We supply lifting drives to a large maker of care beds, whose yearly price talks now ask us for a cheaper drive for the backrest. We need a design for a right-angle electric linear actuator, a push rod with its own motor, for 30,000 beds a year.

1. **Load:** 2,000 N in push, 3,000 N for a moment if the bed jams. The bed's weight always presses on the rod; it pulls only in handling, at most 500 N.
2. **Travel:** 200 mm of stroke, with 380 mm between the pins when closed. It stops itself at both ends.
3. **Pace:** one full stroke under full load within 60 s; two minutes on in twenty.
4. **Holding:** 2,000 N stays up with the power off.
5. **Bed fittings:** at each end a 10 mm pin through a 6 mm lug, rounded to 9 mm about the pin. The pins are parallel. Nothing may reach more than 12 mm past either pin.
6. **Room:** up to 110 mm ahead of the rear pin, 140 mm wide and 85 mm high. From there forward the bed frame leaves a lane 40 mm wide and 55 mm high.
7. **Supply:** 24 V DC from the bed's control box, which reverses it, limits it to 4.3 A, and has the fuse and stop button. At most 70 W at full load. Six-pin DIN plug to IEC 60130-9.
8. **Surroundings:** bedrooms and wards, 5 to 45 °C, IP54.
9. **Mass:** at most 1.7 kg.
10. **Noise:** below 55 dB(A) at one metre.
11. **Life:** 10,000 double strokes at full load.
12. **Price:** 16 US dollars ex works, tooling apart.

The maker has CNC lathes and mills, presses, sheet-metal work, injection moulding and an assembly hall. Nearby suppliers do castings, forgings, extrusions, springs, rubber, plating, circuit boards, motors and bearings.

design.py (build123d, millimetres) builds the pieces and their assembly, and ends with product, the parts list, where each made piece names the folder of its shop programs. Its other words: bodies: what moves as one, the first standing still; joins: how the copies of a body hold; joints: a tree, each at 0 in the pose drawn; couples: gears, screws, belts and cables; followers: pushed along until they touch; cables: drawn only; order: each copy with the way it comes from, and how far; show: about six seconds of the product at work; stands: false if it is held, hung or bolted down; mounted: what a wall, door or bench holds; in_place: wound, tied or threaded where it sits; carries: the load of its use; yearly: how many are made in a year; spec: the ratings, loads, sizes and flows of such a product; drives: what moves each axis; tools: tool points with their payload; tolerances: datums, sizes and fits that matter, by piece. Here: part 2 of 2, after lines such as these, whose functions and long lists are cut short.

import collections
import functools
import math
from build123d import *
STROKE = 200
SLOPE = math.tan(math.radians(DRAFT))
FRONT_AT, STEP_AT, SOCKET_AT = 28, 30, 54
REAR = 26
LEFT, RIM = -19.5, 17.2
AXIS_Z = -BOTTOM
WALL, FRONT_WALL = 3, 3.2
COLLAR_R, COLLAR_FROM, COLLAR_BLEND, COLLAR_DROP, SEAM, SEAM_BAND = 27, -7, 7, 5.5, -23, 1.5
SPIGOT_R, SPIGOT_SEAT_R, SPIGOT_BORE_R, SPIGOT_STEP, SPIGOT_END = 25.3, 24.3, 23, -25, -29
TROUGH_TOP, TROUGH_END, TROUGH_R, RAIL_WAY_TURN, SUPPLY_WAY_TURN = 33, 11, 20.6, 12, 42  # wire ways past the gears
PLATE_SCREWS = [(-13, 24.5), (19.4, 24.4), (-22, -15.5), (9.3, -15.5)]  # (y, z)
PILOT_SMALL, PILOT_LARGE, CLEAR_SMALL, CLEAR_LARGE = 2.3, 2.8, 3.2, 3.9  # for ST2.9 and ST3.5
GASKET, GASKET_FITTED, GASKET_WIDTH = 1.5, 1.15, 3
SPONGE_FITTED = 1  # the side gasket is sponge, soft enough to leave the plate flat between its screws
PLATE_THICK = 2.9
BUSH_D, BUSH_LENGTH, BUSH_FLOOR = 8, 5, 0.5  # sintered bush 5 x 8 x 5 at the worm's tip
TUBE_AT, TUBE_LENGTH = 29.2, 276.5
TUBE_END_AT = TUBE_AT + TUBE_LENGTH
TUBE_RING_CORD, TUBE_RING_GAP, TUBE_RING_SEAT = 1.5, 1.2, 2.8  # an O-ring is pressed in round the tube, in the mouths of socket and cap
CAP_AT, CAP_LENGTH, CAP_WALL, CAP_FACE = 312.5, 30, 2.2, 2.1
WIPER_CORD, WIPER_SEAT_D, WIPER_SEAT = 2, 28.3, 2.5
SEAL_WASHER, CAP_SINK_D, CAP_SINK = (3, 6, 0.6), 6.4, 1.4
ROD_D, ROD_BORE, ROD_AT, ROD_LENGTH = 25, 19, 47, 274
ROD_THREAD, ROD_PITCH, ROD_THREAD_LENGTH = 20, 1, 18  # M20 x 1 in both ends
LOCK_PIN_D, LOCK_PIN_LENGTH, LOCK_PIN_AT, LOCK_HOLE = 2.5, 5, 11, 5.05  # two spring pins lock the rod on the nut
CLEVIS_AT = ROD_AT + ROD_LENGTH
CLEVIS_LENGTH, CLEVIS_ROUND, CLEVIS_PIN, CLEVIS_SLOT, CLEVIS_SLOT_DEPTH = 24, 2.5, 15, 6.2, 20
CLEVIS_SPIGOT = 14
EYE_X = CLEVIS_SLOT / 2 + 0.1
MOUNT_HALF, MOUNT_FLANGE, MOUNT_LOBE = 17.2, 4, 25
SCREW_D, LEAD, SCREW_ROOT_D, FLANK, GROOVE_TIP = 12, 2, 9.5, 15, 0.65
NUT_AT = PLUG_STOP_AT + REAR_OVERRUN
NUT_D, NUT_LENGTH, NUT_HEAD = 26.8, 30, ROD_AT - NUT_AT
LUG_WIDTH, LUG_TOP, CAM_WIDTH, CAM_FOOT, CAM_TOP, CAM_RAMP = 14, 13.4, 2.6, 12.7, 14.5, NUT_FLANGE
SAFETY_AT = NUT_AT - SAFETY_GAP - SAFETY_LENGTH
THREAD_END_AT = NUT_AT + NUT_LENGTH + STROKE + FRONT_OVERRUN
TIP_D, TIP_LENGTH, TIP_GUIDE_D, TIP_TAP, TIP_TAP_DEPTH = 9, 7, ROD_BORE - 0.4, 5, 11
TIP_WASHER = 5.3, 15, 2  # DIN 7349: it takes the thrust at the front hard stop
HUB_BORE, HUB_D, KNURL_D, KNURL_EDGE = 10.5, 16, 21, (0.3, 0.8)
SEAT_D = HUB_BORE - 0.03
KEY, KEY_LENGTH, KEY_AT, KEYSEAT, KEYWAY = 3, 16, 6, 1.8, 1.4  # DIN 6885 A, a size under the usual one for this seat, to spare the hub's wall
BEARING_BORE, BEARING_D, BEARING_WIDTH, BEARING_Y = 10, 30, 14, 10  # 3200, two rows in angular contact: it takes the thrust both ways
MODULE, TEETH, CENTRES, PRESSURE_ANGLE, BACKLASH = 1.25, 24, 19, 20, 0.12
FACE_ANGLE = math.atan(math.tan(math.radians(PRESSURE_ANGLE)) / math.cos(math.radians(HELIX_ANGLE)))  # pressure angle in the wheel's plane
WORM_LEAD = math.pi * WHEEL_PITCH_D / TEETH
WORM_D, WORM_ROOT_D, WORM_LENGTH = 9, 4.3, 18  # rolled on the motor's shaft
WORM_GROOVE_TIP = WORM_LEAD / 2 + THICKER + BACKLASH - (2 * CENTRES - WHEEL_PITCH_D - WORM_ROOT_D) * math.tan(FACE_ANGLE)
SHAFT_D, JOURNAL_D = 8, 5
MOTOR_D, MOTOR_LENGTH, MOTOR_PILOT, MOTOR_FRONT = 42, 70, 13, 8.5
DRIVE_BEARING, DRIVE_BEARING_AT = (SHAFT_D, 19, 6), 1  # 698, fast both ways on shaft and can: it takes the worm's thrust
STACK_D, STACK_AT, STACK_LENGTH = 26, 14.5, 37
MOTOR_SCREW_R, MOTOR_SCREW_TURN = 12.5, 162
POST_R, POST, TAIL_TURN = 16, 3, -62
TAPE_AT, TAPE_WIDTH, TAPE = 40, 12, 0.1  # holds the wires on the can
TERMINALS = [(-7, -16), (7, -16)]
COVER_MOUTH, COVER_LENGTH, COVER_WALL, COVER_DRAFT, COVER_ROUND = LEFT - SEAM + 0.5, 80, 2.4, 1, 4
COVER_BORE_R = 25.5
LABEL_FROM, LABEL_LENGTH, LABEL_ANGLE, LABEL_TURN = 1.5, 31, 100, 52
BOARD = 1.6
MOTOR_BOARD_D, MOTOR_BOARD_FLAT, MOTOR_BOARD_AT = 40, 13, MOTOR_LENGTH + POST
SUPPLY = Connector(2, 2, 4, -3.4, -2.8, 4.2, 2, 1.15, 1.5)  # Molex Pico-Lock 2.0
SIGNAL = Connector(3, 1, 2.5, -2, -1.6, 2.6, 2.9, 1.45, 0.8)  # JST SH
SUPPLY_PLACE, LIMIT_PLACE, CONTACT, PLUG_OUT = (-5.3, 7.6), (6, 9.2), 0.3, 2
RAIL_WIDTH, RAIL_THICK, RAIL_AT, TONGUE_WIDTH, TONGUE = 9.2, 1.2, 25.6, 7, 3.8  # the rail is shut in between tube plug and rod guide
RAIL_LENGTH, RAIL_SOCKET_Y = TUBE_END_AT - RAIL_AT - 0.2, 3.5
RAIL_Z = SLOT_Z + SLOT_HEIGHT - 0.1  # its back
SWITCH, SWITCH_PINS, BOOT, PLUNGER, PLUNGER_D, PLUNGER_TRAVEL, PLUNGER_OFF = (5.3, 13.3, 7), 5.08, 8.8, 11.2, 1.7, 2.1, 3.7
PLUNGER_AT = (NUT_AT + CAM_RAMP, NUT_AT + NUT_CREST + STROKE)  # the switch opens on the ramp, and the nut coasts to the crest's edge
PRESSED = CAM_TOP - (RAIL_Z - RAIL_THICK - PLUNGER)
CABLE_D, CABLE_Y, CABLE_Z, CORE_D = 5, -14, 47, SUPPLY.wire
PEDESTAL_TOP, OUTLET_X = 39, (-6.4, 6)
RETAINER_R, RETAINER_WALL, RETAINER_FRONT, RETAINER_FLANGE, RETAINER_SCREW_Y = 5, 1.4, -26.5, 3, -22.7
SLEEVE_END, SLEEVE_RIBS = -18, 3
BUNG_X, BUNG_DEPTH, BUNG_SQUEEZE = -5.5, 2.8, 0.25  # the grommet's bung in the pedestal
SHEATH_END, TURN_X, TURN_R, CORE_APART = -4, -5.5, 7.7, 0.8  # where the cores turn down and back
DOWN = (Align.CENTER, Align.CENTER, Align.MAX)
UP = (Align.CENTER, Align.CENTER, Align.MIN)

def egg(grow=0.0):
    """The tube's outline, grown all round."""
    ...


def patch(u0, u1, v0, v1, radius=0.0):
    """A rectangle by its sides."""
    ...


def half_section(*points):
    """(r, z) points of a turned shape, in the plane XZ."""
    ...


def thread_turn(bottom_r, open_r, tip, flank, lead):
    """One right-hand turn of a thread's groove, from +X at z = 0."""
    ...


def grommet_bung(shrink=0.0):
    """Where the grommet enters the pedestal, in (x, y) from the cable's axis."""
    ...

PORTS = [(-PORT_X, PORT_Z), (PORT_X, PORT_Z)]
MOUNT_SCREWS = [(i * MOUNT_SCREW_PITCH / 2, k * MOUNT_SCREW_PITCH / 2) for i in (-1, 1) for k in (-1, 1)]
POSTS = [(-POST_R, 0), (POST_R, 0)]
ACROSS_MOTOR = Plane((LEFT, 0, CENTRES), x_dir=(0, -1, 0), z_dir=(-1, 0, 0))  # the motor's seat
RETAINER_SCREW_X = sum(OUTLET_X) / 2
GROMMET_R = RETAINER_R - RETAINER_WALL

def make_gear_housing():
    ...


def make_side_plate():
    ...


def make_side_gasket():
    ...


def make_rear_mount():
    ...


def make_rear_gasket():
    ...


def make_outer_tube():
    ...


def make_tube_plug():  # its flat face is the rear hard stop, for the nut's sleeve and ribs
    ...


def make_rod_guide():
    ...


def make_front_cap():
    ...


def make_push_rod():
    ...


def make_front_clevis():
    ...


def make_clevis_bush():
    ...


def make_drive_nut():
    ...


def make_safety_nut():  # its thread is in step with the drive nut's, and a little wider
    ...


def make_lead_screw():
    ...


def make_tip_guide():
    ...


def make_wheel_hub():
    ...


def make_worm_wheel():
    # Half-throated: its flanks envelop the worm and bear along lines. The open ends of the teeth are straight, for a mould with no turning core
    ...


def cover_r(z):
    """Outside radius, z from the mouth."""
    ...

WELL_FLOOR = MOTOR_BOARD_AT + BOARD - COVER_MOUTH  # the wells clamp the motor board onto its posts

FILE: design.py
def make_motor_cover():
    step, inside = SEAM - SPIGOT_STEP + 1.9, COVER_LENGTH - COVER_WALL
    with BuildPart() as room:
        revolve(half_section((0, 0), (COVER_BORE_R + 0.4, 0), (COVER_BORE_R, 0.7), (COVER_BORE_R - 0.03, step), (cover_r(step) - COVER_WALL, step),
                             (cover_r(inside) - COVER_WALL, inside), (0, inside)), Axis.Z)
        fillet(room.faces().sort_by(Axis.Z)[-1].edges(), COVER_ROUND - COVER_WALL)
        with Locations(*[(x, y, WELL_FLOOR) for x, y in POSTS]):
            Cone(4.8, 5, inside - WELL_FLOOR, align=UP, mode=Mode.SUBTRACT)
    with BuildPart() as cover:
        Cone(COLLAR_R, cover_r(COVER_LENGTH), COVER_LENGTH, align=UP)
        fillet(cover.faces().sort_by(Axis.Z)[-1].edges(), COVER_ROUND)
        add(room.part, mode=Mode.SUBTRACT)
        with Locations(*[(x, y, WELL_FLOOR + 2) for x, y in POSTS]):  # screw wells in the far end
            Cone(3.1, 3.25, COVER_LENGTH - WELL_FLOOR - 2, align=UP, mode=Mode.SUBTRACT)
            Cylinder(1.7, 2, align=DOWN, mode=Mode.SUBTRACT)
    return cover.part


def arch(r, foot, spread=0.0):
    """A round top about the cable on two walls down to foot, in (y, z) from the cable's axis."""
    with BuildSketch() as section:
        with BuildLine():
            Polyline((r, 0), (r + spread, foot), (-r - spread, foot), (-r, 0))
            ThreePointArc((-r, 0), (0, r), (r, 0))
        make_face()
    return section.sketch


SEAT = PEDESTAL_TOP - CABLE_Z


def make_cable_retainer():
    x0, x1 = OUTLET_X
    with BuildPart() as retainer:
        extrude(Plane.YZ.offset(x0) * arch(RETAINER_R - 0.1, SEAT, 0.1), x1 - x0)
        with BuildSketch(Plane.XY.offset(SEAT)):
            add(patch(x0, x1, RETAINER_FRONT - CABLE_Y, 0))
        extrude(amount=RETAINER_FLANGE)
        with BuildSketch(Plane.XY.offset(SEAT)):
            add(patch(x0, x1, RETAINER_FRONT - CABLE_Y, RETAINER_R + 2, 1))
        extrude(amount=RETAINER_R - SEAT + 1, taper=1, mode=Mode.INTERSECT)
        with BuildSketch(Plane.XZ.offset(-RETAINER_R)):  # room for the grommet
            Polygon((x0 - 1, SEAT), (x1 - RETAINER_WALL + 0.1, SEAT), (x1 - RETAINER_WALL - 0.1, RETAINER_R), (x0 - 1, RETAINER_R), align=None)
        inside = extrude(amount=2 * RETAINER_R, mode=Mode.PRIVATE)
        add(inside & extrude(Plane.YZ.offset(x0 - 1) * arch(GROMMET_R - 0.1, SEAT, 0.1), x1 - x0 + 1, mode=Mode.PRIVATE), mode=Mode.SUBTRACT)
        with Locations((RETAINER_SCREW_X, RETAINER_SCREW_Y - CABLE_Y, SEAT + RETAINER_FLANGE - 0.3)):
            CounterSinkHole(CLEAR_SMALL / 2, 2.8, RETAINER_FLANGE, 90)
    return retainer.part


def lead_in_grommet():  # the end of the sheath, and both cores turned down
    with BuildPart() as lead:
        with Locations(Plane.YZ.offset(SHEATH_END)):
            Cylinder(CABLE_D / 2, SHEATH_END - SLEEVE_END + 3, align=DOWN)
        with BuildSketch(Plane.YZ.offset(TURN_X)):
            SlotOverall(2 * CORE_APART + CORE_D + 0.2, CORE_D + 0.2)
        revolve(axis=Axis((TURN_X, 0, -TURN_R), (0, 1, 0)), revolution_arc=130)
    return lead.part


def grommet_body():
    x0, x1 = OUTLET_X
    pitch = (x0 - SLEEVE_END) / SLEEVE_RIBS
    with BuildPart() as grommet:
        extrude(Plane.YZ.offset(x0) * arch(GROMMET_R, SEAT - 0.1), x1 - x0 - RETAINER_WALL)  # elbow under the retainer
        extrude(Plane.XY.offset(SEAT) * grommet_bung(), -BUNG_DEPTH)  # seals in the pedestal and takes a pull on the lead
        chamfer(grommet.faces().sort_by(Axis.Z)[0].edges(), 0.5)
        with Locations(Plane.YZ.offset(x0)):
            Cone(CABLE_D / 2 + 0.8, GROMMET_R, x0 - SLEEVE_END, align=DOWN)
            for k in range(SLEEVE_RIBS):
                with Locations((0, 0, -0.3 - k * pitch)):
                    Cylinder(4.1 - 0.15 * k, pitch * 0.6, align=DOWN)
    return grommet.part


def make_cable_grommet():  # moulded onto the lead
    with BuildPart() as grommet:
        add(grommet_body())
        add(lead_in_grommet(), mode=Mode.SUBTRACT)
    return grommet.part


# ---------------------------------------------------------------- boards
def switch_y(k):
    return PLUNGER_AT[k] + PLUNGER_OFF - RAIL_AT


def way_xs(kind):
    return [(k - (kind.ways - 1) / 2) * kind.pitch for k in range(kind.ways)]


def make_switch_rail():
    with BuildPart() as rail:
        with BuildSketch() as outline:
            add(patch(-RAIL_WIDTH / 2, RAIL_WIDTH / 2, TONGUE, RAIL_LENGTH))
            add(patch(-TONGUE_WIDTH / 2, TONGUE_WIDTH / 2, 0, TONGUE))
            fillet(outline.vertices(), 0.5)
            with Locations(*[(0, switch_y(k) + n * SWITCH_PINS) for k in (0, 1) for n in (-1, 0, 1)]):
                Circle(0.6, mode=Mode.SUBTRACT)
        extrude(amount=RAIL_THICK)
    return rail.part


def make_motor_board():
    with BuildPart() as board:
        with BuildSketch():
            Circle(MOTOR_BOARD_D / 2)
            with Locations(*POSTS):
                Circle(1.6, mode=Mode.SUBTRACT)
            with Locations(*TERMINALS):
                Circle(0.9, mode=Mode.SUBTRACT)
            add(patch(-MOTOR_BOARD_D, MOTOR_BOARD_D, MOTOR_BOARD_FLAT, MOTOR_BOARD_D), mode=Mode.SUBTRACT)
        extrude(amount=BOARD)
    return board.part


# ---------------------------------------------------------------- bought parts
def make_motor_can():
    r, seat, seat_end = MOTOR_D / 2, DRIVE_BEARING[1] / 2, DRIVE_BEARING_AT + DRIVE_BEARING[2]
    with BuildPart() as can:
        revolve(half_section((5.3, -2.5), (MOTOR_PILOT / 2 - 0.4, -2.5), (MOTOR_PILOT / 2, -2.1), (MOTOR_PILOT / 2, 0), (r, 0), (r, MOTOR_LENGTH - 5), (r - 2, MOTOR_LENGTH - 5),
                             (r - 2, MOTOR_FRONT), (seat - 1, MOTOR_FRONT), (seat - 1, seat_end), (seat, seat_end), (seat, DRIVE_BEARING_AT), (5.3, DRIVE_BEARING_AT)), Axis.Z)
        fillet(can.edges().filter_by(GeomType.CIRCLE).group_by(SortBy.RADIUS)[-1].sort_by(Axis.Z)[0], 4)
        with PolarLocations(MOTOR_SCREW_R, 2, MOTOR_SCREW_TURN):
            Cylinder(1.5, MOTOR_FRONT, align=UP, mode=Mode.SUBTRACT)
    return can.part


def make_motor_magnet():
    with BuildPart() as magnet:
        bore, r, start, end = STACK_D / 2 + 0.5, MOTOR_D / 2 - 2, STACK_AT - 3, STACK_AT + STACK_LENGTH + 3
        revolve(half_section((bore, start), (r, start), (r, end), (bore, end)), Axis.Z, 140)
    return magnet.part


def make_motor_end_shield():
    r, end = MOTOR_D / 2, MOTOR_LENGTH
    with BuildPart() as shield:
        revolve(half_section((6.5, end - 5), (r, end - 5), (r, end - 0.8), (r - 0.8, end), (8, end), (7.5, end + 2), (0, end + 2), (0, end + 0.5), (4, end + 0.5),
                             (4, end - 1), (6.5, end - 1)), Axis.Z)
        with Locations(*[(x, y, end) for x, y in POSTS]):
            Cylinder(3, POST, align=UP)
        with Locations(*[(x, y, end + POST) for x, y in POSTS]):
            Hole(1.5, 7)
        with Locations(*[(x, y, end) for x, y in TERMINALS]):
            Hole(0.75, 5)
    return shield.part


def make_motor_brush_card():  # two brushes, a thermal switch and the terminals
    top = MOTOR_LENGTH - 5
    with BuildPart() as card:
        revolve(half_section((9, top - 2), (MOTOR_D / 2 - 2, top - 2), (MOTOR_D / 2 - 2, top), (9, top)), Axis.Z)
        with Locations((0, 0, top - 2)):
            with PolarLocations(11.6, 2):
                Box(11, 5, 5, align=DOWN)
            with Locations((0, 13)):
                Box(14, 6, 3.5, align=DOWN)
        with Locations(*[(x, y, top) for x, y in TERMINALS]):
            Cylinder(0.75, 5 + POST + BOARD + 1.5, align=UP)
    return card.part


def make_motor_bearing(bore, outside, width):
    return make_ring(bore + 0.04, outside, width)


def make_motor_armature():  # its shaft runs on as the worm
    r, journal, stack, end = SHAFT_D / 2, JOURNAL_D / 2, STACK_D / 2, STACK_AT + STACK_LENGTH
    tip, half, crest = LEFT - RIM + 0.7, WORM_LENGTH / 2, WORM_D / 2
    near, far = DRIVE_BEARING_AT - 0.03, DRIVE_BEARING_AT + DRIVE_BEARING[2] + 0.03
    groove = thread_turn(WORM_ROOT_D / 2, crest + 0.2, WORM_GROOVE_TIP, math.degrees(FACE_ANGLE), WORM_LEAD)
    with BuildPart() as worm:
        revolve(half_section((0, -half), (crest - 2, -half), (crest, 2 - half), (crest, half - 0.8), (r - 0.2, half), (0, half)), Axis.Z)
        with Locations(*[(0, 0, (k + 0.25) * WORM_LEAD) for k in range(-4, 3)]):
            add(groove, mode=Mode.SUBTRACT)
    with BuildPart() as armature:
        revolve(half_section((0, LEFT + half), (r, LEFT + half), (r, near - 1.5), (r + 1, near - 1.5), (r + 1, near), (r, near), (r, far), (r + 1, far), (r + 1, STACK_AT - 5),
                             (stack - 3, STACK_AT - 5), (stack - 1, STACK_AT - 2), (stack - 1, STACK_AT), (stack, STACK_AT), (stack, end), (stack - 1, end), (stack - 1, end + 2),
                             (stack - 3, end + 4.5), (6, end + 4.5), (6, MOTOR_LENGTH - 6), (journal, MOTOR_LENGTH - 6), (journal, MOTOR_LENGTH), (0, MOTOR_LENGTH)), Axis.Z)
        with Locations((0, 0, STACK_AT)):
            with PolarLocations(stack, 12):
                Box(2, 1.6, STACK_LENGTH, align=UP, mode=Mode.SUBTRACT)
        add(Pos(0, 0, LEFT) * worm.part)
        revolve(half_section((0, tip), (journal - 0.4, tip), (journal, tip + 0.4), (journal, LEFT - half), (0, LEFT - half)), Axis.Z)
    return armature.part


def make_ring(bore, outside, width, edge=0.0):
    with BuildPart() as ring:
        revolve(half_section((bore / 2, 0), (outside / 2, 0), (outside / 2, width), (bore / 2, width)), Axis.Z)
        if edge:
            chamfer(ring.edges().filter_by(GeomType.CIRCLE).group_by(SortBy.RADIUS)[-1], edge)
    return ring.part


def make_o_ring(bore, cord):
    with BuildPart() as ring:
        Torus((bore + cord) / 2, cord / 2)
    return ring.part


def make_tube_o_ring():  # stretched round the tube
    path = egg(TUBE_RING_GAP / 2).wire()
    with BuildPart() as ring:
        with BuildSketch(Plane(path @ 0, z_dir=path % 0)):
            Circle(TUBE_RING_CORD / 2)
        sweep(path=path)
    return ring.part


def make_screw(d, length, head_d, head, kind):
    """kind: tapping (pan head), sunk (countersunk tapping), pan or button."""
    r, point = d / 2, 0.8 * d if kind in ("tapping", "sunk") else 0.12 * d
    shank = [(0, -length), (0.2 * r if point > r else r - point, -length), (r, point - length)]
    crown = [(r, r - head_d / 2), (head_d / 2, 0), (0, 0)] if kind == "sunk" else [(r, 0), (head_d / 2, 0), (head_d / 2, head), (0, head)]
    with BuildPart() as screw:
        revolve(half_section(*shank, *crown), Axis.Z)
        if head:
            fillet(screw.faces().sort_by(Axis.Z)[-1].edges(), head * (0.85 if kind == "button" else 0.55))
        with BuildSketch(Plane.XY.offset(head)):
            if kind == "button":
                RegularPolygon(0.3 * d, 6, major_radius=False)
            else:
                Rectangle(d, 0.25 * d)
                Rectangle(0.25 * d, d)
        extrude(amount=-0.45 * d, mode=Mode.SUBTRACT)
    return screw.part


def make_lock_nut():
    with BuildPart() as nut:
        with BuildSketch():
            RegularPolygon(8, 6, major_radius=False)
        extrude(amount=5)
        revolve(half_section((5, 0), (8, 0), (9.3, 1), (9.3, 4), (8, 5), (5, 5)), Axis.Z, mode=Mode.INTERSECT)
    return nut.part


def make_key():
    with BuildPart() as key:
        with BuildSketch():
            SlotOverall(KEY_LENGTH - 0.1, KEY - 0.01)
        extrude(amount=KEY)
    return key.part


def make_wire_tape():
    r, over = MOTOR_D / 2, CORE_WAY_R + CORE_D / 2 + 0.05
    start, end, run = RAIL_WAY_TURN - 4, SUPPLY_WAY_TURN + 4, 20
    polar = lambda radius, turn: (radius * math.cos(math.radians(turn)), radius * math.sin(math.radians(turn)))
    with BuildPart() as tape:
        for grow, mode in ((TAPE, Mode.ADD), (0, Mode.SUBTRACT)):
            with BuildSketch():
                with BuildLine():
                    on_can = ThreePointArc(polar(r + grow, end + run + 4), polar(r + grow, 200), polar(r + grow, start - run - 4))
                    on_wires = ThreePointArc(polar(over + grow, start), polar(over + grow, (start + end) / 2), polar(over + grow, end))
                    Line(on_can @ 1, on_wires @ 0)
                    Line(on_wires @ 1, on_can @ 0)
                make_face()
            extrude(amount=TAPE_WIDTH, mode=mode)
    return tape.part


def make_limit_switch():  # its pins are cut short after soldering
    with BuildPart() as switch:
        Box(*SWITCH, align=UP)
        with Locations((0, -PLUNGER_OFF, SWITCH[2])):
            Cone(2.2, 1.3, BOOT - SWITCH[2], align=UP)
            Cylinder(PLUNGER_D / 2 + 0.05, BOOT - SWITCH[2], align=UP, mode=Mode.SUBTRACT)
            Cylinder(1.35, 1 + PLUNGER_TRAVEL, align=DOWN, mode=Mode.SUBTRACT)
        with GridLocations(0, SWITCH_PINS, 1, 3):
            Box(0.9, 0.5, RAIL_THICK + 0.8, align=DOWN)
    return switch.part


def make_switch_plunger():
    r, tip = PLUNGER_D / 2, PLUNGER - SWITCH[2]
    with BuildPart() as plunger:
        revolve(half_section((0, -1), (1.3, -1), (1.3, 0), (r, 0), (r, tip), (0, tip)), Axis.Z)
        fillet(plunger.faces().sort_by(Axis.Z)[-1].edges(), 0.8)
    return plunger.part


def plug_body(kind, grow=0.0):
    """The supply socket is open above; the rail's closes round its plug."""
    with BuildPart() as body:
        extrude(Plane.XY.offset(0.2) * patch(0.6 - kind.half - grow, kind.half - 0.6 + grow, kind.back + 1.2, kind.mouth + PLUG_OUT), 2 * kind.contact - 0.4)
    return body.part


def make_socket(kind):
    with BuildPart() as socket:
        extrude(patch(-kind.half, kind.half, kind.back, kind.mouth), kind.height)
        add(plug_body(kind), mode=Mode.SUBTRACT)
        if kind is SUPPLY:  # windows for the plug's latches
            extrude(Plane.XY.offset(0.6) * patch(-kind.half, kind.half, 0, 2.2), kind.height, mode=Mode.SUBTRACT)
        with Locations(*[(x, 0) for x in way_xs(kind)]):
            add(make_socket_pin(kind), mode=Mode.SUBTRACT)
    return socket.part


def make_socket_pin(kind):
    half, foot, leg = CONTACT / 2, kind.tail - 0.7, kind.back + 0.4
    with BuildPart() as pin:
        with BuildSketch(Plane.YZ):
            Polygon((foot, 0), (leg + CONTACT, 0), (leg + CONTACT, kind.contact - half), (kind.mouth - 1, kind.contact - half), (kind.mouth - 1, kind.contact + half),
                    (leg, kind.contact + half), (leg, CONTACT), (foot, CONTACT), align=None)
        extrude(amount=half, both=True)
    return pin.part


def make_crimp_terminal(kind):
    with BuildPart() as terminal:
        with Locations(Plane.XZ.offset(-kind.mouth - 1) * Pos(0, kind.contact)):
            Cylinder(kind.wire / 2, kind.mouth - kind.back - 0.7, align=UP)
        extrude(Plane.XY.offset(kind.contact) * patch(-CONTACT / 2, CONTACT / 2, kind.back, kind.mouth - 0.7), CONTACT / 2, both=True, mode=Mode.SUBTRACT)
    return terminal.part


def make_plug(kind):
    side = kind.half - 0.6
    with BuildPart() as plug:
        add(plug_body(kind, -0.03 if kind is SUPPLY else 0.01))
        if kind is SUPPLY:  # a latch on each side
            with BuildSketch(Plane.XY.offset(0.7)):
                Polygon((side - 0.1, 0.3), (side + 0.35, 1.6), (side + 0.35, 2.15), (side - 0.1, 2.15), align=None)
                mirror(about=Plane.YZ)
            extrude(amount=1.2)
            for way in (-1, 1):
                extrude(patch(way * (side - 0.9) - 0.25, way * (side - 0.9) + 0.25, kind.back, kind.mouth + 1), kind.height + 1, mode=Mode.SUBTRACT)
        with Locations(*[Plane.XZ.offset(-kind.mouth - PLUG_OUT) * Pos(x, kind.contact) for x in way_xs(kind)]):
            Cylinder(kind.wire / 2, kind.mouth + PLUG_OUT - kind.back, align=UP, mode=Mode.SUBTRACT)
    return plug.part


def make_din_plug():  # IEC 60130-9: five pins over 240 degrees round a sixth
    with BuildPart() as plug:
        revolve(half_section((0, 10), (CABLE_D / 2, 10), (CABLE_D / 2, 0), (3.5, 0), (4.8, 12), (7.5, 16), (7.5, 38), (6.6, 38), (6.6, 47), (6.1, 47), (6.1, 39), (0, 39)), Axis.Z)
        with Locations((0, 0, 39)):
            with PolarLocations(3.5, 5, 0, 240, endpoint=True):
                Cylinder(0.72, 7, align=UP)
            Cylinder(0.72, 7, align=UP)
    return plug.part


def make_label():
    z0, z1 = LABEL_FROM, LABEL_FROM + LABEL_LENGTH
    with BuildPart() as label:
        revolve(half_section((cover_r(z0), z0), (cover_r(z0) + 0.15, z0), (cover_r(z1) + 0.15, z1), (cover_r(z1), z1)), Axis.Z, LABEL_ANGLE)
    return label.part


# ---------------------------------------------------------------- places
def point(x, y, z):
    return [x, y, z + AXIS_Z]


def forward(at, x=0.0, z=0.0):
    """Z points to the rod end."""
    return Location(Plane(point(x, -at, z), x_dir=(1, 0, 0), z_dir=(0, -1, 0)))


def backward(y, x=0.0, z=0.0):
    """Z points to the rear mount."""
    return Location(Plane(point(x, y, z), x_dir=(-1, 0, 0), z_dir=(0, 1, 0)))


HOUSING = Pos(0, 0, AXIS_Z)
SIDE = HOUSING * Location(Plane.YZ.offset(RIM))
MOTOR = HOUSING * Location(ACROSS_MOTOR)
TAIL = MOTOR * Rot(0, 0, TAIL_TURN)
BOARD_TOP = TAIL * Pos(0, 0, MOTOR_BOARD_AT + BOARD)
RAIL = Location(Plane(point(0, -RAIL_AT, RAIL_Z), x_dir=(1, 0, 0), z_dir=(0, 0, -1)))
SUPPLY_SOCKET = BOARD_TOP * Pos(*SUPPLY_PLACE)
RAIL_SOCKETS = [BOARD_TOP * Pos(*LIMIT_PLACE), RAIL * Pos(0, RAIL_SOCKET_Y, RAIL_THICK) * Rot(0, 0, 180)]
OUTLET = HOUSING * Pos(0, CABLE_Y, CABLE_Z)
DIN_PLUG = Location(Plane((-70, 14, 7.5), x_dir=(0.85, -0.5, 0), z_dir=(0.5, 0.85, 0)))
FLIP = Rot(180, 0, 0)
CORE_WAY_R = MOTOR_D / 2 + CORE_D / 2 + 0.15

if __name__ == "__main__":
    tapping, sunk, mount_screw = make_screw(2.9, 16, 5.5, 2.4, "tapping"), make_screw(2.9, 9.5, 5.5, 0, "sunk"), make_screw(3.5, 16, 6.6, 2.9, "tapping")
    pan, seal, bush = make_screw(3, 10, 5.6, 2.4, "pan"), make_ring(*SEAL_WASHER), make_clevis_bush()
    magnet, switch, plunger, tube_ring = make_motor_magnet(), make_limit_switch(), make_switch_plunger(), make_tube_o_ring()
    lock_pin = make_ring(1.5, LOCK_PIN_D + 0.02, LOCK_PIN_LENGTH, 0.25)
    tip_end = THREAD_END_AT + TIP_LENGTH
    assembly = Compound(children=[
        HOUSING * make_gear_housing(),  # Gear housing-1
        SIDE * make_side_plate(),  # Side plate-1
        SIDE * Pos(0, 0, (SPONGE_FITTED - GASKET) / 2) * make_side_gasket(),  # Side gasket-1
        *[SIDE * Pos(y, z, PLATE_THICK - 0.15) * sunk for y, z in PLATE_SCREWS],  # Countersunk screw
        HOUSING * Pos(RETAINER_SCREW_X, RETAINER_SCREW_Y, PEDESTAL_TOP + RETAINER_FLANGE - 0.35) * sunk,  # Countersunk screw-5
        SIDE * Pos(0, CENTRES, -BUSH_FLOOR - BUSH_LENGTH) * make_ring(JOURNAL_D + 0.04, BUSH_D, BUSH_LENGTH, 0.3),  # Worm tip bush-1
        backward(REAR) * make_rear_mount(),  # Rear mount-1
        backward(REAR + (GASKET_FITTED - GASKET) / 2) * make_rear_gasket(),  # Rear gasket-1
        *[backward(REAR + GASKET_FITTED + MOUNT_FLANGE, x, z) * mount_screw for x, z in MOUNT_SCREWS],  # Mount screw
        forward(TUBE_AT) * make_outer_tube(),  # Outer tube-1
        forward(FRONT_AT) * make_tube_plug(),  # Tube plug-1
        *[forward(at) * tube_ring for at in (SOCKET_AT - TUBE_RING_SEAT + 0.9, CAP_AT - CAP_LENGTH + TUBE_RING_SEAT - 0.9)],  # Tube O-ring
        *[backward(FRONT_WALL - FRONT_AT + (RIM - x + 1) * SLOPE, x, z) * tapping for x, z in PORTS],  # Tube screw
        *[forward(CAP_AT - CAP_SINK + SEAL_WASHER[2], x, z) * tapping for x, z in PORTS],  # Tube screw
        *[forward(CAP_AT - CAP_SINK, x, z) * seal for x, z in PORTS],  # Sealing washer
        forward(TUBE_END_AT) * make_rod_guide(),  # Rod guide-1
        forward(CAP_AT - CAP_FACE - WIPER_SEAT / 2) * make_o_ring(ROD_D - 0.35, WIPER_CORD),  # Rod wiper O-ring-1
        forward(CAP_AT) * make_front_cap(),  # Front cap-1
        forward(ROD_AT) * make_push_rod(),  # Push rod-1
        *[forward(ROD_AT + LOCK_PIN_AT) * Rot(0, turn, 0) * Pos(0, 0, ROD_D / 2 - LOCK_HOLE) * lock_pin for turn in (90, -90)],  # Rod lock pin
        forward(CLEVIS_AT) * make_front_clevis(),  # Front clevis-1
        *[forward(CLEVIS_AT + CLEVIS_PIN) * Rot(0, turn, 0) * Pos(0, 0, EYE_X) * bush for turn in (90, -90)],  # Clevis bush
        forward(NUT_AT) * make_drive_nut(),  # Drive nut-1
        forward(SAFETY_AT) * make_safety_nut(),  # Safety nut-1
        forward(0) * make_lead_screw(),  # Lead screw-1
        forward(THREAD_END_AT) * make_tip_guide(),  # Tip guide-1
        forward(tip_end) * make_ring(*TIP_WASHER),  # Tip washer-1
        forward(tip_end + TIP_WASHER[2]) * make_screw(TIP_TAP, 10, 9.5, 2.75, "button"),  # Tip screw, thread lock-1
        HOUSING * Pos(0, -KEY_AT, SEAT_D / 2 - KEYSEAT) * Rot(0, 0, 90) * make_key(),  # Key-1
        forward(0) * Rot(0, 0, 90) * make_wheel_hub(),  # Wheel hub-1
        forward(0) * make_worm_wheel(),  # Worm wheel-1
        backward(BEARING_Y) * make_ring(BEARING_BORE, 16.4, BEARING_WIDTH),  # Main bearing inner ring-1
        backward(BEARING_Y) * make_ring(17.1, BEARING_D, BEARING_WIDTH, 0.3),  # Main bearing outer ring-1
        backward(BEARING_Y + BEARING_WIDTH) * make_lock_nut(),  # Bearing nut, thread lock-1
        MOTOR * make_motor_can(),  # Motor can-1
        *[TAIL * Rot(0, 0, turn) * magnet for turn in (-70, 110)],  # Motor magnet
        MOTOR * Pos(0, 0, DRIVE_BEARING_AT) * make_motor_bearing(*DRIVE_BEARING),  # Motor drive bearing-1
        MOTOR * Pos(0, 0, MOTOR_LENGTH - 5) * make_motor_bearing(JOURNAL_D, 13, 4),  # Motor bearing-1
        TAIL * make_motor_brush_card(),  # Motor brush card-1
        TAIL * make_motor_end_shield(),  # Motor end shield-1
        MOTOR * make_motor_armature(),  # Motor armature-1

        *[MOTOR * Rot(0, 0, MOTOR_SCREW_TURN + turn) * Pos(MOTOR_SCREW_R, 0, -WALL) * FLIP * pan for turn in (0, 180)],  # Pan screw
        *[BOARD_TOP * Pos(x, y, 2 + SEAL_WASHER[2]) * pan for x, y in POSTS],  # Pan screw
        *[BOARD_TOP * Pos(x, y, 2) * seal for x, y in POSTS],  # Sealing washer
        TAIL * Pos(0, 0, MOTOR_BOARD_AT) * make_motor_board(),  # Motor board-1
        SUPPLY_SOCKET * make_socket(SUPPLY),  # Supply socket-1
        SUPPLY_SOCKET * make_plug(SUPPLY),  # Supply plug-1
        *[SUPPLY_SOCKET * Pos(x, 0) * make_socket_pin(SUPPLY) for x in way_xs(SUPPLY)],  # Supply socket pin
        *[SUPPLY_SOCKET * Pos(x, 0) * make_crimp_terminal(SUPPLY) for x in way_xs(SUPPLY)],  # Supply plug terminal
        *[place * make_socket(SIGNAL) for place in RAIL_SOCKETS],  # Rail socket
        *[place * make_plug(SIGNAL) for place in RAIL_SOCKETS],  # Rail plug
        *[place * Pos(x, 0) * make_socket_pin(SIGNAL) for place in RAIL_SOCKETS for x in way_xs(SIGNAL)],  # Rail socket pin
        *[place * Pos(x, 0) * make_crimp_terminal(SIGNAL) for place in RAIL_SOCKETS for x in way_xs(SIGNAL)],  # Rail plug terminal
        MOTOR * Pos(0, 0, TAPE_AT) * make_wire_tape(),  # Wire tape-1
        TAIL * Pos(0, 0, COVER_MOUTH) * make_motor_cover(),  # Motor cover-1
        MOTOR * Pos(0, 0, LEFT - SPIGOT_STEP + 1.1) * make_o_ring(2 * SPIGOT_SEAT_R - 0.3, 1.5),  # Cover O-ring-1
        MOTOR * Pos(0, 0, COVER_MOUTH) * Rot(0, 0, LABEL_TURN) * make_label(),  # Rating label-1
        RAIL * make_switch_rail(),  # Switch rail-1
        *[RAIL * Pos(0, switch_y(k), RAIL_THICK) * switch for k in (0, 1)],  # Limit switch
        *[RAIL * Pos(0, switch_y(k) - PLUNGER_OFF, RAIL_THICK + SWITCH[2] - sunk_by) * plunger for k, sunk_by in enumerate((PRESSED, 0))],  # Switch plunger
        OUTLET * make_cable_retainer(),  # Cable retainer-1
        OUTLET * make_cable_grommet(),  # Cable grommet-1
        DIN_PLUG * make_din_plug(),  # DIN plug-1
    ])


def frame_point(place, at, way):
    """A cable's point and heading, given in the coordinates of place."""
    p = (place * Pos(*at)).position
    return ["frame", list(p), list(((place * Pos(*(Vector(at) + Vector(way)))).position - p).normalized())]


def beside_motor(angle, z):
    """In the gap between the motor and its cover."""
    return frame_point(MOTOR * Rot(0, 0, angle), (CORE_WAY_R, 0, z), (0, 0, 1))


def into_plug(kind, place, way):
    """From beside the motor over the board's flat into a plug."""
    x, bend = place[0] + way, 5
    angle, y = math.degrees(math.acos(x / CORE_WAY_R)) + TAIL_TURN, math.sqrt(CORE_WAY_R ** 2 - x ** 2)
    return [beside_motor(angle, TAPE_AT - 5), beside_motor(angle, MOTOR_BOARD_AT + BOARD + kind.contact - bend), frame_point(BOARD_TOP, (x, y - bend, kind.contact), (0, -1, 0)),
            frame_point(BOARD_TOP, (x, place[1] + kind.mouth + 1, kind.contact), (0, -1, 0))]


def supply_core(side):
    """From the DIN plug through the sheath, round in the grommet's elbow, along the trough and past the motor."""
    y = CABLE_Y + side * CORE_APART
    turn = [((TURN_X + TURN_R * math.sin(a), y, CABLE_Z - TURN_R + TURN_R * math.cos(a)), (math.cos(a), 0, -math.sin(a))) for a in map(math.radians, range(0, 181, 45))]
    turn.append(((COLLAR_FROM - WALL, y, CABLE_Z - 2 * TURN_R), (-1, 0, 0)))
    clipped = [beside_motor(SUPPLY_WAY_TURN + side * math.degrees(CORE_APART / CORE_WAY_R), z) for z in (2, LEFT - SPIGOT_END)]
    sheathed = [(Vector(at) + Vector(way).cross(Vector(0, 0, 1)).normalized() * side * CORE_APART, -Vector(way)) for at, way in LEAD_WAY[:0:-1]]
    pin = [frame_point(DIN_PLUG, (side * CORE_APART, 0, z), (0, 0, -1)) for z in (10, 0)]
    return [*pin, *(frame_point(HOUSING, at, way) for at, way in sheathed + turn), *clipped, *into_plug(SUPPLY, SUPPLY_PLACE, -side * SUPPLY.pitch / 2)]


def rail_lead(way):
    """From the plug on the rail's tongue round the gear room's front corner, through the left wall and past the motor."""
    plug = [frame_point(RAIL_SOCKETS[1], (way, SIGNAL.mouth + out, SIGNAL.contact), (0, 1, 0)) for out in (1, PLUG_OUT + 0.2)]
    wall = [frame_point(MOTOR * Rot(0, 0, RAIL_WAY_TURN), (MOTOR_D / 2 + 0.45, -way * 1.1, z), (0, 0, 1)) for z in (LEFT + 6.5, -WALL, 0)]
    return [*plug, *wall, beside_motor(RAIL_WAY_TURN - way * 2.8, 8), *into_plug(SIGNAL, LIMIT_PLACE, way)]


LEAD_WAY = [((-5, CABLE_Y, CABLE_Z), (-1, 0, 0)), ((-18, CABLE_Y, CABLE_Z), (-1, 0, 0)), ((-41.5, -26.5, 47), (-0.76, -0.65, 0)), ((-60.5, -52.5, 45), (-0.5, -0.85, -0.1)),
            ((-70, -61.5, 37), (-0.6, -0.2, -0.75)), ((-77, -57.5, 23.5), (-0.15, 0.65, -0.75)), ((-79.5, -15, -8.5), (0.1, 0.9, -0.4))]
GREY = "#d2d0d3 plastic"
MOTOR_NAME = ("DC motor 42 x 70 mm with worm shaft, brushed, permanent magnets, 24 V 38 W, 3.5 ohm, 4400 rpm free, 0.15 N m at 2450 rpm and 3.3 A for 2 min in 20, "
              "stall 0.34 N m, ball bearings, thermal switch")
SWITCH_NAME = "sealed microswitch D2HW-A201D, long-stroke plunger, 1 A 24 V DC"
BEARING_NAME = "double-row angular-contact ball bearing 3200-2RS, 10 x 30 x 14"
SUPPLY_HEADER, SUPPLY_RECEPTACLE = "Pico-Lock 2.0 header 205338-0002, 2 ways, 6.5 A", "Pico-Lock 2.0 receptacle 205341-0202 with crimp terminals, 2 ways, 6.5 A"
RAIL_HEADER, RAIL_RECEPTACLE = "JST SH header SM03B-SRSS-TB, 3 ways, 1 A", "JST SH receptacle SHR-03V-S with crimp terminals, 3 ways, 1 A"
MOTOR_COPIES = ["Motor can-1", "Motor magnet-1", "Motor magnet-2", "Motor drive bearing-1", "Motor bearing-1", "Motor brush card-1", "Motor end shield-1", "Motor armature-1"]
FRONT, BACK, OUT_LEFT, OUT_RIGHT, ABOVE = [0, -1, 0], [0, 1, 0], [-1, 0, 0], [1, 0, 0], [0, 0, 1]
BOARD_UP = frame_point(TAIL, (0, 0, 0), (0, 1, 0))[2]


def tapped(d, pitch, start, end, male=False):
    return {"male": male, "d": d, "pitch": pitch, "from": list(start), "to": list(end)}


def made(folder, material, finish, **more):
    return {"folder": folder, "material": material, "finish": finish, **more}


def bought(name, material, finish, grams, **more):
    return {"bought": name, "material": material, "finish": finish, "grams": grams, **more}


def copies(piece, count, first=1):
    return [f"{piece}-{k + first}" for k in range(count)]


def put(names, way, travel, **more):
    return {"put": [names] if isinstance(names, str) else names, "from": way, "travel": travel, **more}


def plug_group(name, plug, terminals, back):
    return {"group": name, "steps": [{"put": [plug]}, *(put(terminal, back, 8) for terminal in terminals)]}


product = {
    "name": "Electric linear actuator, right-angle push rod, 24 V 2000 N, 200 mm stroke",
    "yearly": 30000,
    "pieces": {
        "Gear housing": made("gear_housing", "PA6-GF30", GREY),
        "Side plate": made("side_plate", "PA6-GF30", GREY, set=True),
        "Side gasket": made("side_gasket", "foam", "grey rubber"),  # closed-cell nitrile (NBR) sponge, which bears the gears' grease
        "Rear mount": made("rear_mount", "aluminium A380", "aluminium"),
        "Rear gasket": made("rear_gasket", "rubber NBR", "grey rubber"),
        "Outer tube": made("outer_tube", "aluminium 6063-T6", "aluminium"),
        "Tube plug": made("tube_plug", "acetal (POM)", "black plastic"),
        "Rod guide": made("rod_guide", "acetal (POM)", "white plastic"),
        "Front cap": made("front_cap", "PC-ABS", GREY),
        "Push rod": made("push_rod", "aluminium 6063-T6", "aluminium", threads=[
            tapped(ROD_THREAD, ROD_PITCH, (0, 0, 0), (0, 0, ROD_THREAD_LENGTH)), tapped(ROD_THREAD, ROD_PITCH, (0, 0, ROD_LENGTH), (0, 0, ROD_LENGTH - ROD_THREAD_LENGTH))]),
        "Front clevis": made("front_clevis", "aluminium 6061-T6", "polished aluminium", threads=[tapped(ROD_THREAD, ROD_PITCH, (0, 0, -2), (0, 0, -CLEVIS_SPIGOT), True)]),
        "Clevis bush": made("clevis_bush", "acetal (POM)", "black plastic"),
        "Drive nut": made("drive_nut", "acetal (POM)", "white plastic", threads=[tapped(ROD_THREAD, ROD_PITCH, (0, 0, NUT_HEAD + 2), (0, 0, NUT_LENGTH), True)]),
        "Safety nut": made("safety_nut", "free-cutting steel 11SMnPb30", "steel"),
        "Lead screw": made("lead_screw", "steel C45", "steel"),
        "Tip guide": made("tip_guide", "acetal (POM)", "white plastic"),
        "Wheel hub": made("wheel_hub", "free-cutting steel 11SMnPb30", "steel"),
        "Worm wheel": made("worm_wheel", "acetal (POM)", "white plastic"),
        "Motor cover": made("motor_cover", "PC-ABS V0", GREY),
        "Cable retainer": made("cable_retainer", "PA6-GF30", GREY),
        "Cable grommet": made("cable_grommet", "TPE", "#d2d0d3 rubber"),
        "Switch rail": made("switch_rail", "FR4", "green"),
        "Motor board": made("motor_board", "FR4", "green"),
        "Motor can": bought(MOTOR_NAME, "steel", "zinc steel", 160, threads=[
            tapped(3, 0.5, (p.position.X, p.position.Y, 0), (p.position.X, p.position.Y, MOTOR_FRONT)) for p in PolarLocations(MOTOR_SCREW_R, 2, MOTOR_SCREW_TURN)]),
        "Motor magnet": bought(MOTOR_NAME, "ferrite", "dark grey", 46),
        "Motor drive bearing": bought(MOTOR_NAME, "steel", "steel", 7),
        "Motor bearing": bought(MOTOR_NAME, "steel", "steel", 2.5),
        "Motor brush card": bought(MOTOR_NAME, "PA6-GF30", "brown plastic", 8),
        "Motor end shield": bought(MOTOR_NAME, "zinc", "zinc", 45, threads=[tapped(3, 0.5, (x, y, MOTOR_BOARD_AT), (x, y, MOTOR_BOARD_AT - 7)) for x, y in POSTS]),
        "Motor armature": bought(MOTOR_NAME, "steel", "copper", 205),
        "Main bearing inner ring": bought(BEARING_NAME, "steel", "steel", 15),
        "Main bearing outer ring": bought(BEARING_NAME, "steel", "steel", 36),
        "Worm tip bush": bought("sintered bronze bush 5 x 8 x 5, ISO 2795", "sintered bronze", "bronze", 1.1),
        "Rod lock pin": bought("spring pin ISO 8752 2.5 x 5", "spring steel", "blackened steel", 0.12),
        "Key": bought("parallel key DIN 6885 A 3 x 3 x 16", "steel C45", "steel", 1.1),
        "Bearing nut, thread lock": {"bought": "ISO4035 M10x1"},
        "Tip screw, thread lock": {"bought": "ISO7380 M5x10"},
        "Tip washer": bought("thick washer DIN 7349 5.3 x 15 x 2", "steel", "zinc steel", 2.4),
        "Tube screw": {"bought": "TAPPING 2.9x16"},
        "Mount screw": {"bought": "TAPPING 3.5x16"},
        "Pan screw": {"bought": "ISO7045 M3x10"},  # with a locking patch to DIN 267-28
        "Countersunk screw": bought("countersunk tapping screw ISO 7050 ST2.9 x 9.5, cross recess", "steel", "zinc steel", 0.5, threads=[tapped(2.9, -1.1, (0, 0, -1.3), (0, 0, -9.5), True)]),
        "Sealing washer": bought("polyamide sealing washer 3 x 6 x 0.6, captive on its screw", "PA6", "black plastic", 0.015),
        "Tube O-ring": bought("O-ring 36 x 1.5, NBR 70", "rubber NBR", "black rubber", 0.25),
        "Rod wiper O-ring": bought("O-ring 24.5 x 2, NBR 70", "rubber NBR", "black rubber", 0.3),
        "Cover O-ring": bought("O-ring 48 x 1.5, NBR 70", "rubber NBR", "black rubber", 0.35),
        "Limit switch": bought(SWITCH_NAME, "PBT-GF30", "black plastic", 0.7),
        "Switch plunger": bought(SWITCH_NAME, "acetal (POM)", "red plastic", 0.05),
        "Supply socket": bought(SUPPLY_HEADER, "PA6-GF30", "black plastic", 0.1),
        "Supply socket pin": bought(SUPPLY_HEADER, "brass", "tin", 0.007),
        "Supply plug": bought(SUPPLY_RECEPTACLE, "PA6", "black plastic", 0.08),
        "Supply plug terminal": bought(SUPPLY_RECEPTACLE, "phosphor bronze", "tin", 0.04),
        "Rail socket": bought(RAIL_HEADER, "PA6-GF30", "white plastic", 0.06),
        "Rail socket pin": bought(RAIL_HEADER, "brass", "tin", 0.005),
        "Rail plug": bought(RAIL_RECEPTACLE, "PBT-GF30", "white plastic", 0.04),
        "Rail plug terminal": bought(RAIL_RECEPTACLE, "phosphor bronze", "tin", 0.01),
        "Wire tape": bought("self-adhesive polyester tape, 12 wide", "PET", "yellow plastic", 0.2),
        "DIN plug": bought("moulded six-pin DIN plug on the supply lead, 24 V 5 A", "PVC", GREY, 14),
        "Rating label": bought("self-adhesive polyester label 31 x 48, blank", "PET", "#e4e4f0 plastic", 0.3),
    },
    "bodies": {
        "frame": ["Gear housing-1"],
        "rod": ["Drive nut-1", "Safety nut-1", "Push rod-1", "Rod lock pin-1", "Rod lock pin-2", "Front clevis-1", "Clevis bush-1", "Clevis bush-2"],
        "spindle": ["Lead screw-1", "Key-1", "Wheel hub-1", "Worm wheel-1", "Main bearing inner ring-1", "Bearing nut, thread lock-1", "Tip guide-1", "Tip washer-1",
                    "Tip screw, thread lock-1"],
        "rotor": ["Motor armature-1"],
        "rear plunger": ["Switch plunger-1"],
        "front plunger": ["Switch plunger-2"],
    },
    "joins": [
        *[[pin, seat, "press"] for pin in copies("Rod lock pin", 2) for seat in ("Push rod-1", "Drive nut-1")],
        ["Tube O-ring-1", "Gear housing-1", "press"],
        ["Tube O-ring-2", "Front cap-1", "press"],
        ["Worm wheel-1", "Wheel hub-1", "overmould"],  # on the diamond knurl
        ["Safety nut-1", "Drive nut-1", "press"],  # lightly, in the skirt: it slides as the drive nut wears
        ["Worm tip bush-1", "Side plate-1", "press"],
        ["Side plate-1", "Worm tip bush-1", "stake"],
        *[[bush, "Front clevis-1", how] for bush in copies("Clevis bush", 2) for how in ("press", "snap")],  # the load bears on the eye; the barb only keeps the bush in
        ["Front clevis-1", "Push rod-1", "glue"],  # thread locker, set with the slot in line with the rear mount's; it lets go when heated
        ["Rating label-1", "Motor cover-1", "glue"],
        ["Wire tape-1", "Motor can-1", "glue"],
        ["Limit switch-1", "Switch rail-1", "solder"],
        ["Limit switch-2", "Switch rail-1", "solder"],
        *[[pin, "Motor board-1", "solder"] for pin in copies("Supply socket pin", 2) + copies("Rail socket pin", 3)],
        *[[pin, "Switch rail-1", "solder"] for pin in copies("Rail socket pin", 3, 4)],
        ["Motor brush card-1", "Motor board-1", "solder"],
        ["Supply plug-1", "Supply socket-1", "snap"],
        *[[f"Rail plug-{k}", f"Rail socket-{k}", "press"] for k in (1, 2)],
    ],
    "joints": [
        # The limit switches end the stroke, within about 1 mm; the nut meets the tip guide only 2 mm further on, and the tube plug 3
        {"name": "rod", "type": "slide", "on": "frame", "moves": "rod", "at": point(0, -NUT_AT, 0), "axis": FRONT, "range": [0, STROKE]},
        {"name": "lead screw", "type": "hinge", "on": "frame", "moves": "spindle", "at": point(0, BEARING_Y + BEARING_WIDTH / 2, 0), "axis": BACK},
        {"name": "motor", "type": "hinge", "on": "frame", "moves": "rotor", "at": point(0, 0, CENTRES), "axis": OUT_LEFT},
        {"name": "rear limit", "type": "slide", "on": "frame", "moves": "rear plunger", "at": point(0, -PLUNGER_AT[0], CAM_TOP), "axis": ABOVE, "range": [-PRESSED, PLUNGER_TRAVEL - PRESSED]},
        {"name": "front limit", "type": "slide", "on": "frame", "moves": "front plunger", "at": point(0, -PLUNGER_AT[1], CAM_TOP), "axis": ABOVE, "range": [0, PLUNGER_TRAVEL]},
    ],
    "couples": [
        {"follows": "lead screw", "drive": "rod", "ratio": 360 / LEAD, "between": ["Lead screw-1", "Drive nut-1"]},
        {"follows": "motor", "drive": "lead screw", "ratio": TEETH, "between": ["Motor armature-1", "Worm wheel-1"]},
    ],
    "followers": [
        {"joint": "rear limit", "between": ["Switch plunger-1", "Drive nut-1"], "toward": -1},
        {"joint": "front limit", "between": ["Switch plunger-2", "Drive nut-1"], "toward": -1},
    ],
    # The speed is that without load (3.7 mm/s at 2000 N), the peak that of the control box's current limit. The screw locks by itself, so there is no brake.
    "drives": [{"joint": "rod", "by": ["Motor can-1", "Motor armature-1"], "rated": 2000, "peak": 3000, "speed": 6}],
    "tools": [{"on": "Front clevis-1", "at": point(0, -CLEVIS_AT - CLEVIS_PIN, 0), "payload_kg": 200}],
    # Supply: 24 V DC, 2.8 A at rated load and limited to 4.3 A, from the bed's control box, which reverses it and has the fuse, the current limit and
    # the stop button. Motor: DIN plug > two cores of 0.5 mm2 > supply socket of the motor board > P-MOSFET > motor with its thermal switch > N-MOSFET >
    # supply socket > lead; each core has one of each, side by side. Gates of the N-MOSFETs, 1.2 mA: midpoint of the supply > rail lead > both limit
    # switches, normally closed > rail lead > one gate each. An open switch or a broken wire stops that direction, and the rod can still drive away.
    # The lead is about a metre long and is drawn short; its cores are drawn without their slack
    "cables": [
        {"d": CABLE_D, "finish": "#d2d0d3 rubber", "through": [*(frame_point(HOUSING, at, way) for at, way in LEAD_WAY), frame_point(DIN_PLUG, (0, 0, 0), (0, 0, 1)),
                                                              frame_point(DIN_PLUG, (0, 0, 9.5), (0, 0, 1))]},
        {"d": CORE_D, "finish": "brown plastic", "through": supply_core(1)},
        {"d": CORE_D, "finish": "blue plastic", "through": supply_core(-1)},
        *[{"d": SIGNAL.wire, "finish": f"{colour} plastic", "through": rail_lead(way)} for colour, way in zip(("white", "red", "yellow"), way_xs(SIGNAL))],
    ],
    "order": [
        {"put": ["Gear housing-1"]},
        {"group": "wheel", "steps": [{"put": ["Wheel hub-1"]}, put("Worm wheel-1", FRONT, 26)]},  # they leave the mould as one
        {"put": ["@wheel"], "path": [[1, 0, 0], [0, -3, 0], [40, 0, 0]]},
        put("Tube plug-1", FRONT, 45),
        {"group": "nuts", "steps": [{"put": ["Drive nut-1"]}, put("Safety nut-1", BACK, 6)]},
        {"group": "spindle", "steps": [
            {"put": ["Lead screw-1"]},
            put("Key-1", ABOVE, 5),
            put("@nuts", FRONT, 248, lead=LEAD, at=point(0, 0, 0)),
            put("Tip guide-1", FRONT, 10), put("Tip washer-1", FRONT, 5), put("Tip screw, thread lock-1", FRONT, 12),
            put("Push rod-1", FRONT, 232), put("Rod lock pin-1", OUT_RIGHT, 6), put("Rod lock pin-2", OUT_LEFT, 6)]},
        put("@spindle", FRONT, 86),
        put(["Main bearing inner ring-1", "Main bearing outer ring-1"], BACK, 22),
        put("Bearing nut, thread lock-1", BACK, 10),
        put("Outer tube-1", FRONT, 295),
        put(["Tube screw-1", "Tube screw-2"], BACK, 66),
        put("Tube O-ring-1", FRONT, 272),
        put("Rear gasket-1", BACK, 6), put("Rear mount-1", BACK, 8), put(copies("Mount screw", 4), BACK, 18),
        {"group": "rail", "steps": [{"put": ["Switch rail-1"]}, put(["Limit switch-1", "Switch plunger-1"], [0, 0, -1], 6), put(["Limit switch-2", "Switch plunger-2"], [0, 0, -1], 6),
                                    put(["Rail socket-2", *copies("Rail socket pin", 3, 4)], [0, 0, -1], 4)]},
        put("@rail", FRONT, 298),
        put("Rod guide-1", FRONT, 28), put("Tube O-ring-2", FRONT, 40), put("Rod wiper O-ring-1", FRONT, 18), put("Front cap-1", FRONT, 40),
        put(copies("Sealing washer", 2), FRONT, 10), put(["Tube screw-3", "Tube screw-4"], FRONT, 25),
        {"group": "clevis", "steps": [{"put": ["Front clevis-1"]}, put("Clevis bush-1", OUT_RIGHT, 12), put("Clevis bush-2", OUT_LEFT, 12)]},
        put("@clevis", FRONT, 16),
        # Both leads go in while the motor's seat is still open: the rail's with its plugs on, the supply cores with bare crimp terminals. These cores are
        # pressed in between their ribs.
        plug_group("rail end", "Rail plug-2", copies("Rail plug terminal", 3, 4), BACK),
        {"put": ["@rail end"], "path": [[0, 5.5, 0], [25, 0, 0]]},
        put("Cable grommet-1", ABOVE, 10), put("Cable retainer-1", ABOVE, 15), put("Countersunk screw-5", ABOVE, 12),
        {"group": "board", "steps": [{"put": ["Motor board-1"]}, put(["Supply socket-1", *copies("Supply socket pin", 2)], OUT_LEFT, 6),
                                     put(["Rail socket-1", *copies("Rail socket pin", 3)], OUT_LEFT, 6)]},
        {"group": "motor", "steps": [{"put": MOTOR_COPIES}, put("@board", OUT_LEFT, 8)]},
        put("@motor", OUT_LEFT, 48, lead=WORM_LEAD, at=point(0, 0, CENTRES)),
        put(["Pan screw-1", "Pan screw-2"], OUT_RIGHT, 45),
        # The supply plug is fitted after threading: its terminals latch into it, blue in way 1 and brown in way 2.
        plug_group("supply end", "Supply plug-1", copies("Supply plug terminal", 2), BOARD_UP), put("@supply end", BOARD_UP, 10),
        plug_group("board end", "Rail plug-1", copies("Rail plug terminal", 3), BOARD_UP), put("@board end", BOARD_UP, 10),
        {"put": ["Wire tape-1"], "in_place": "wound"},
        put("Cover O-ring-1", OUT_LEFT, 75), put("Motor cover-1", OUT_LEFT, 80), put(copies("Sealing washer", 2, 3), OUT_LEFT, 10), put(["Pan screw-3", "Pan screw-4"], OUT_LEFT, 20),
        # The bush is staked before the gasket goes on. Screw and gears take a PAO grease with PTFE, NLGI 2, which isn't drawn
        {"group": "plate", "steps": [{"put": ["Side plate-1"]}, put("Worm tip bush-1", OUT_LEFT, 8), put("Side gasket-1", OUT_LEFT, 8)]},
        put("@plate", OUT_RIGHT, 10), put(copies("Countersunk screw", 4), OUT_RIGHT, 12),
        put("Rating label-1", ABOVE, 3),
        put("DIN plug-1", BACK, 20),  # it is moulded on the lead and comes with the grommet
    ],
    "show": [{"move": {"rod": STROKE}, "seconds": 3, "steady": True}, {"move": {"rod": 0}, "seconds": 3, "steady": True}],
    "stands": False,
    "mounted": ["Rear mount-1"],  # it swings on the host's pin, and the front clevis on a second one
    "carries": [{"on": ["Clevis bush-1", "Clevis bush-2"], "newtons": 2000, "way": BACK}],
    "tolerances": {
        "Gear housing": {"features": [{"at": [0, BEARING_Y + BEARING_WIDTH / 2, -BEARING_D / 2], "size": "H7"}]},
        "Lead screw": {"general": "ISO 2768-mK", "features": [{"at": [BEARING_BORE / 2, 0, -BEARING_Y - BEARING_WIDTH / 2], "size": "js6", "ra": 0.8}]},
        "Wheel hub": {"general": "ISO 2768-mK", "features": [{"at": [-HUB_BORE / 2, 0, 0], "size": "H7"}]},
        "together": [["Push rod", "Drive nut"]],  # drilled only: a spring pin takes an H12 hole
    },
    "spec": {"grams": 1450, "volts": 24, "watts": 70, "ip": 54, "celsius": [5, 45],
             "work": [{"drive": "motor", "by": "motor", "out": "rod", "travel": STROKE, "newtons": 2000, "rated": 150}]},
}
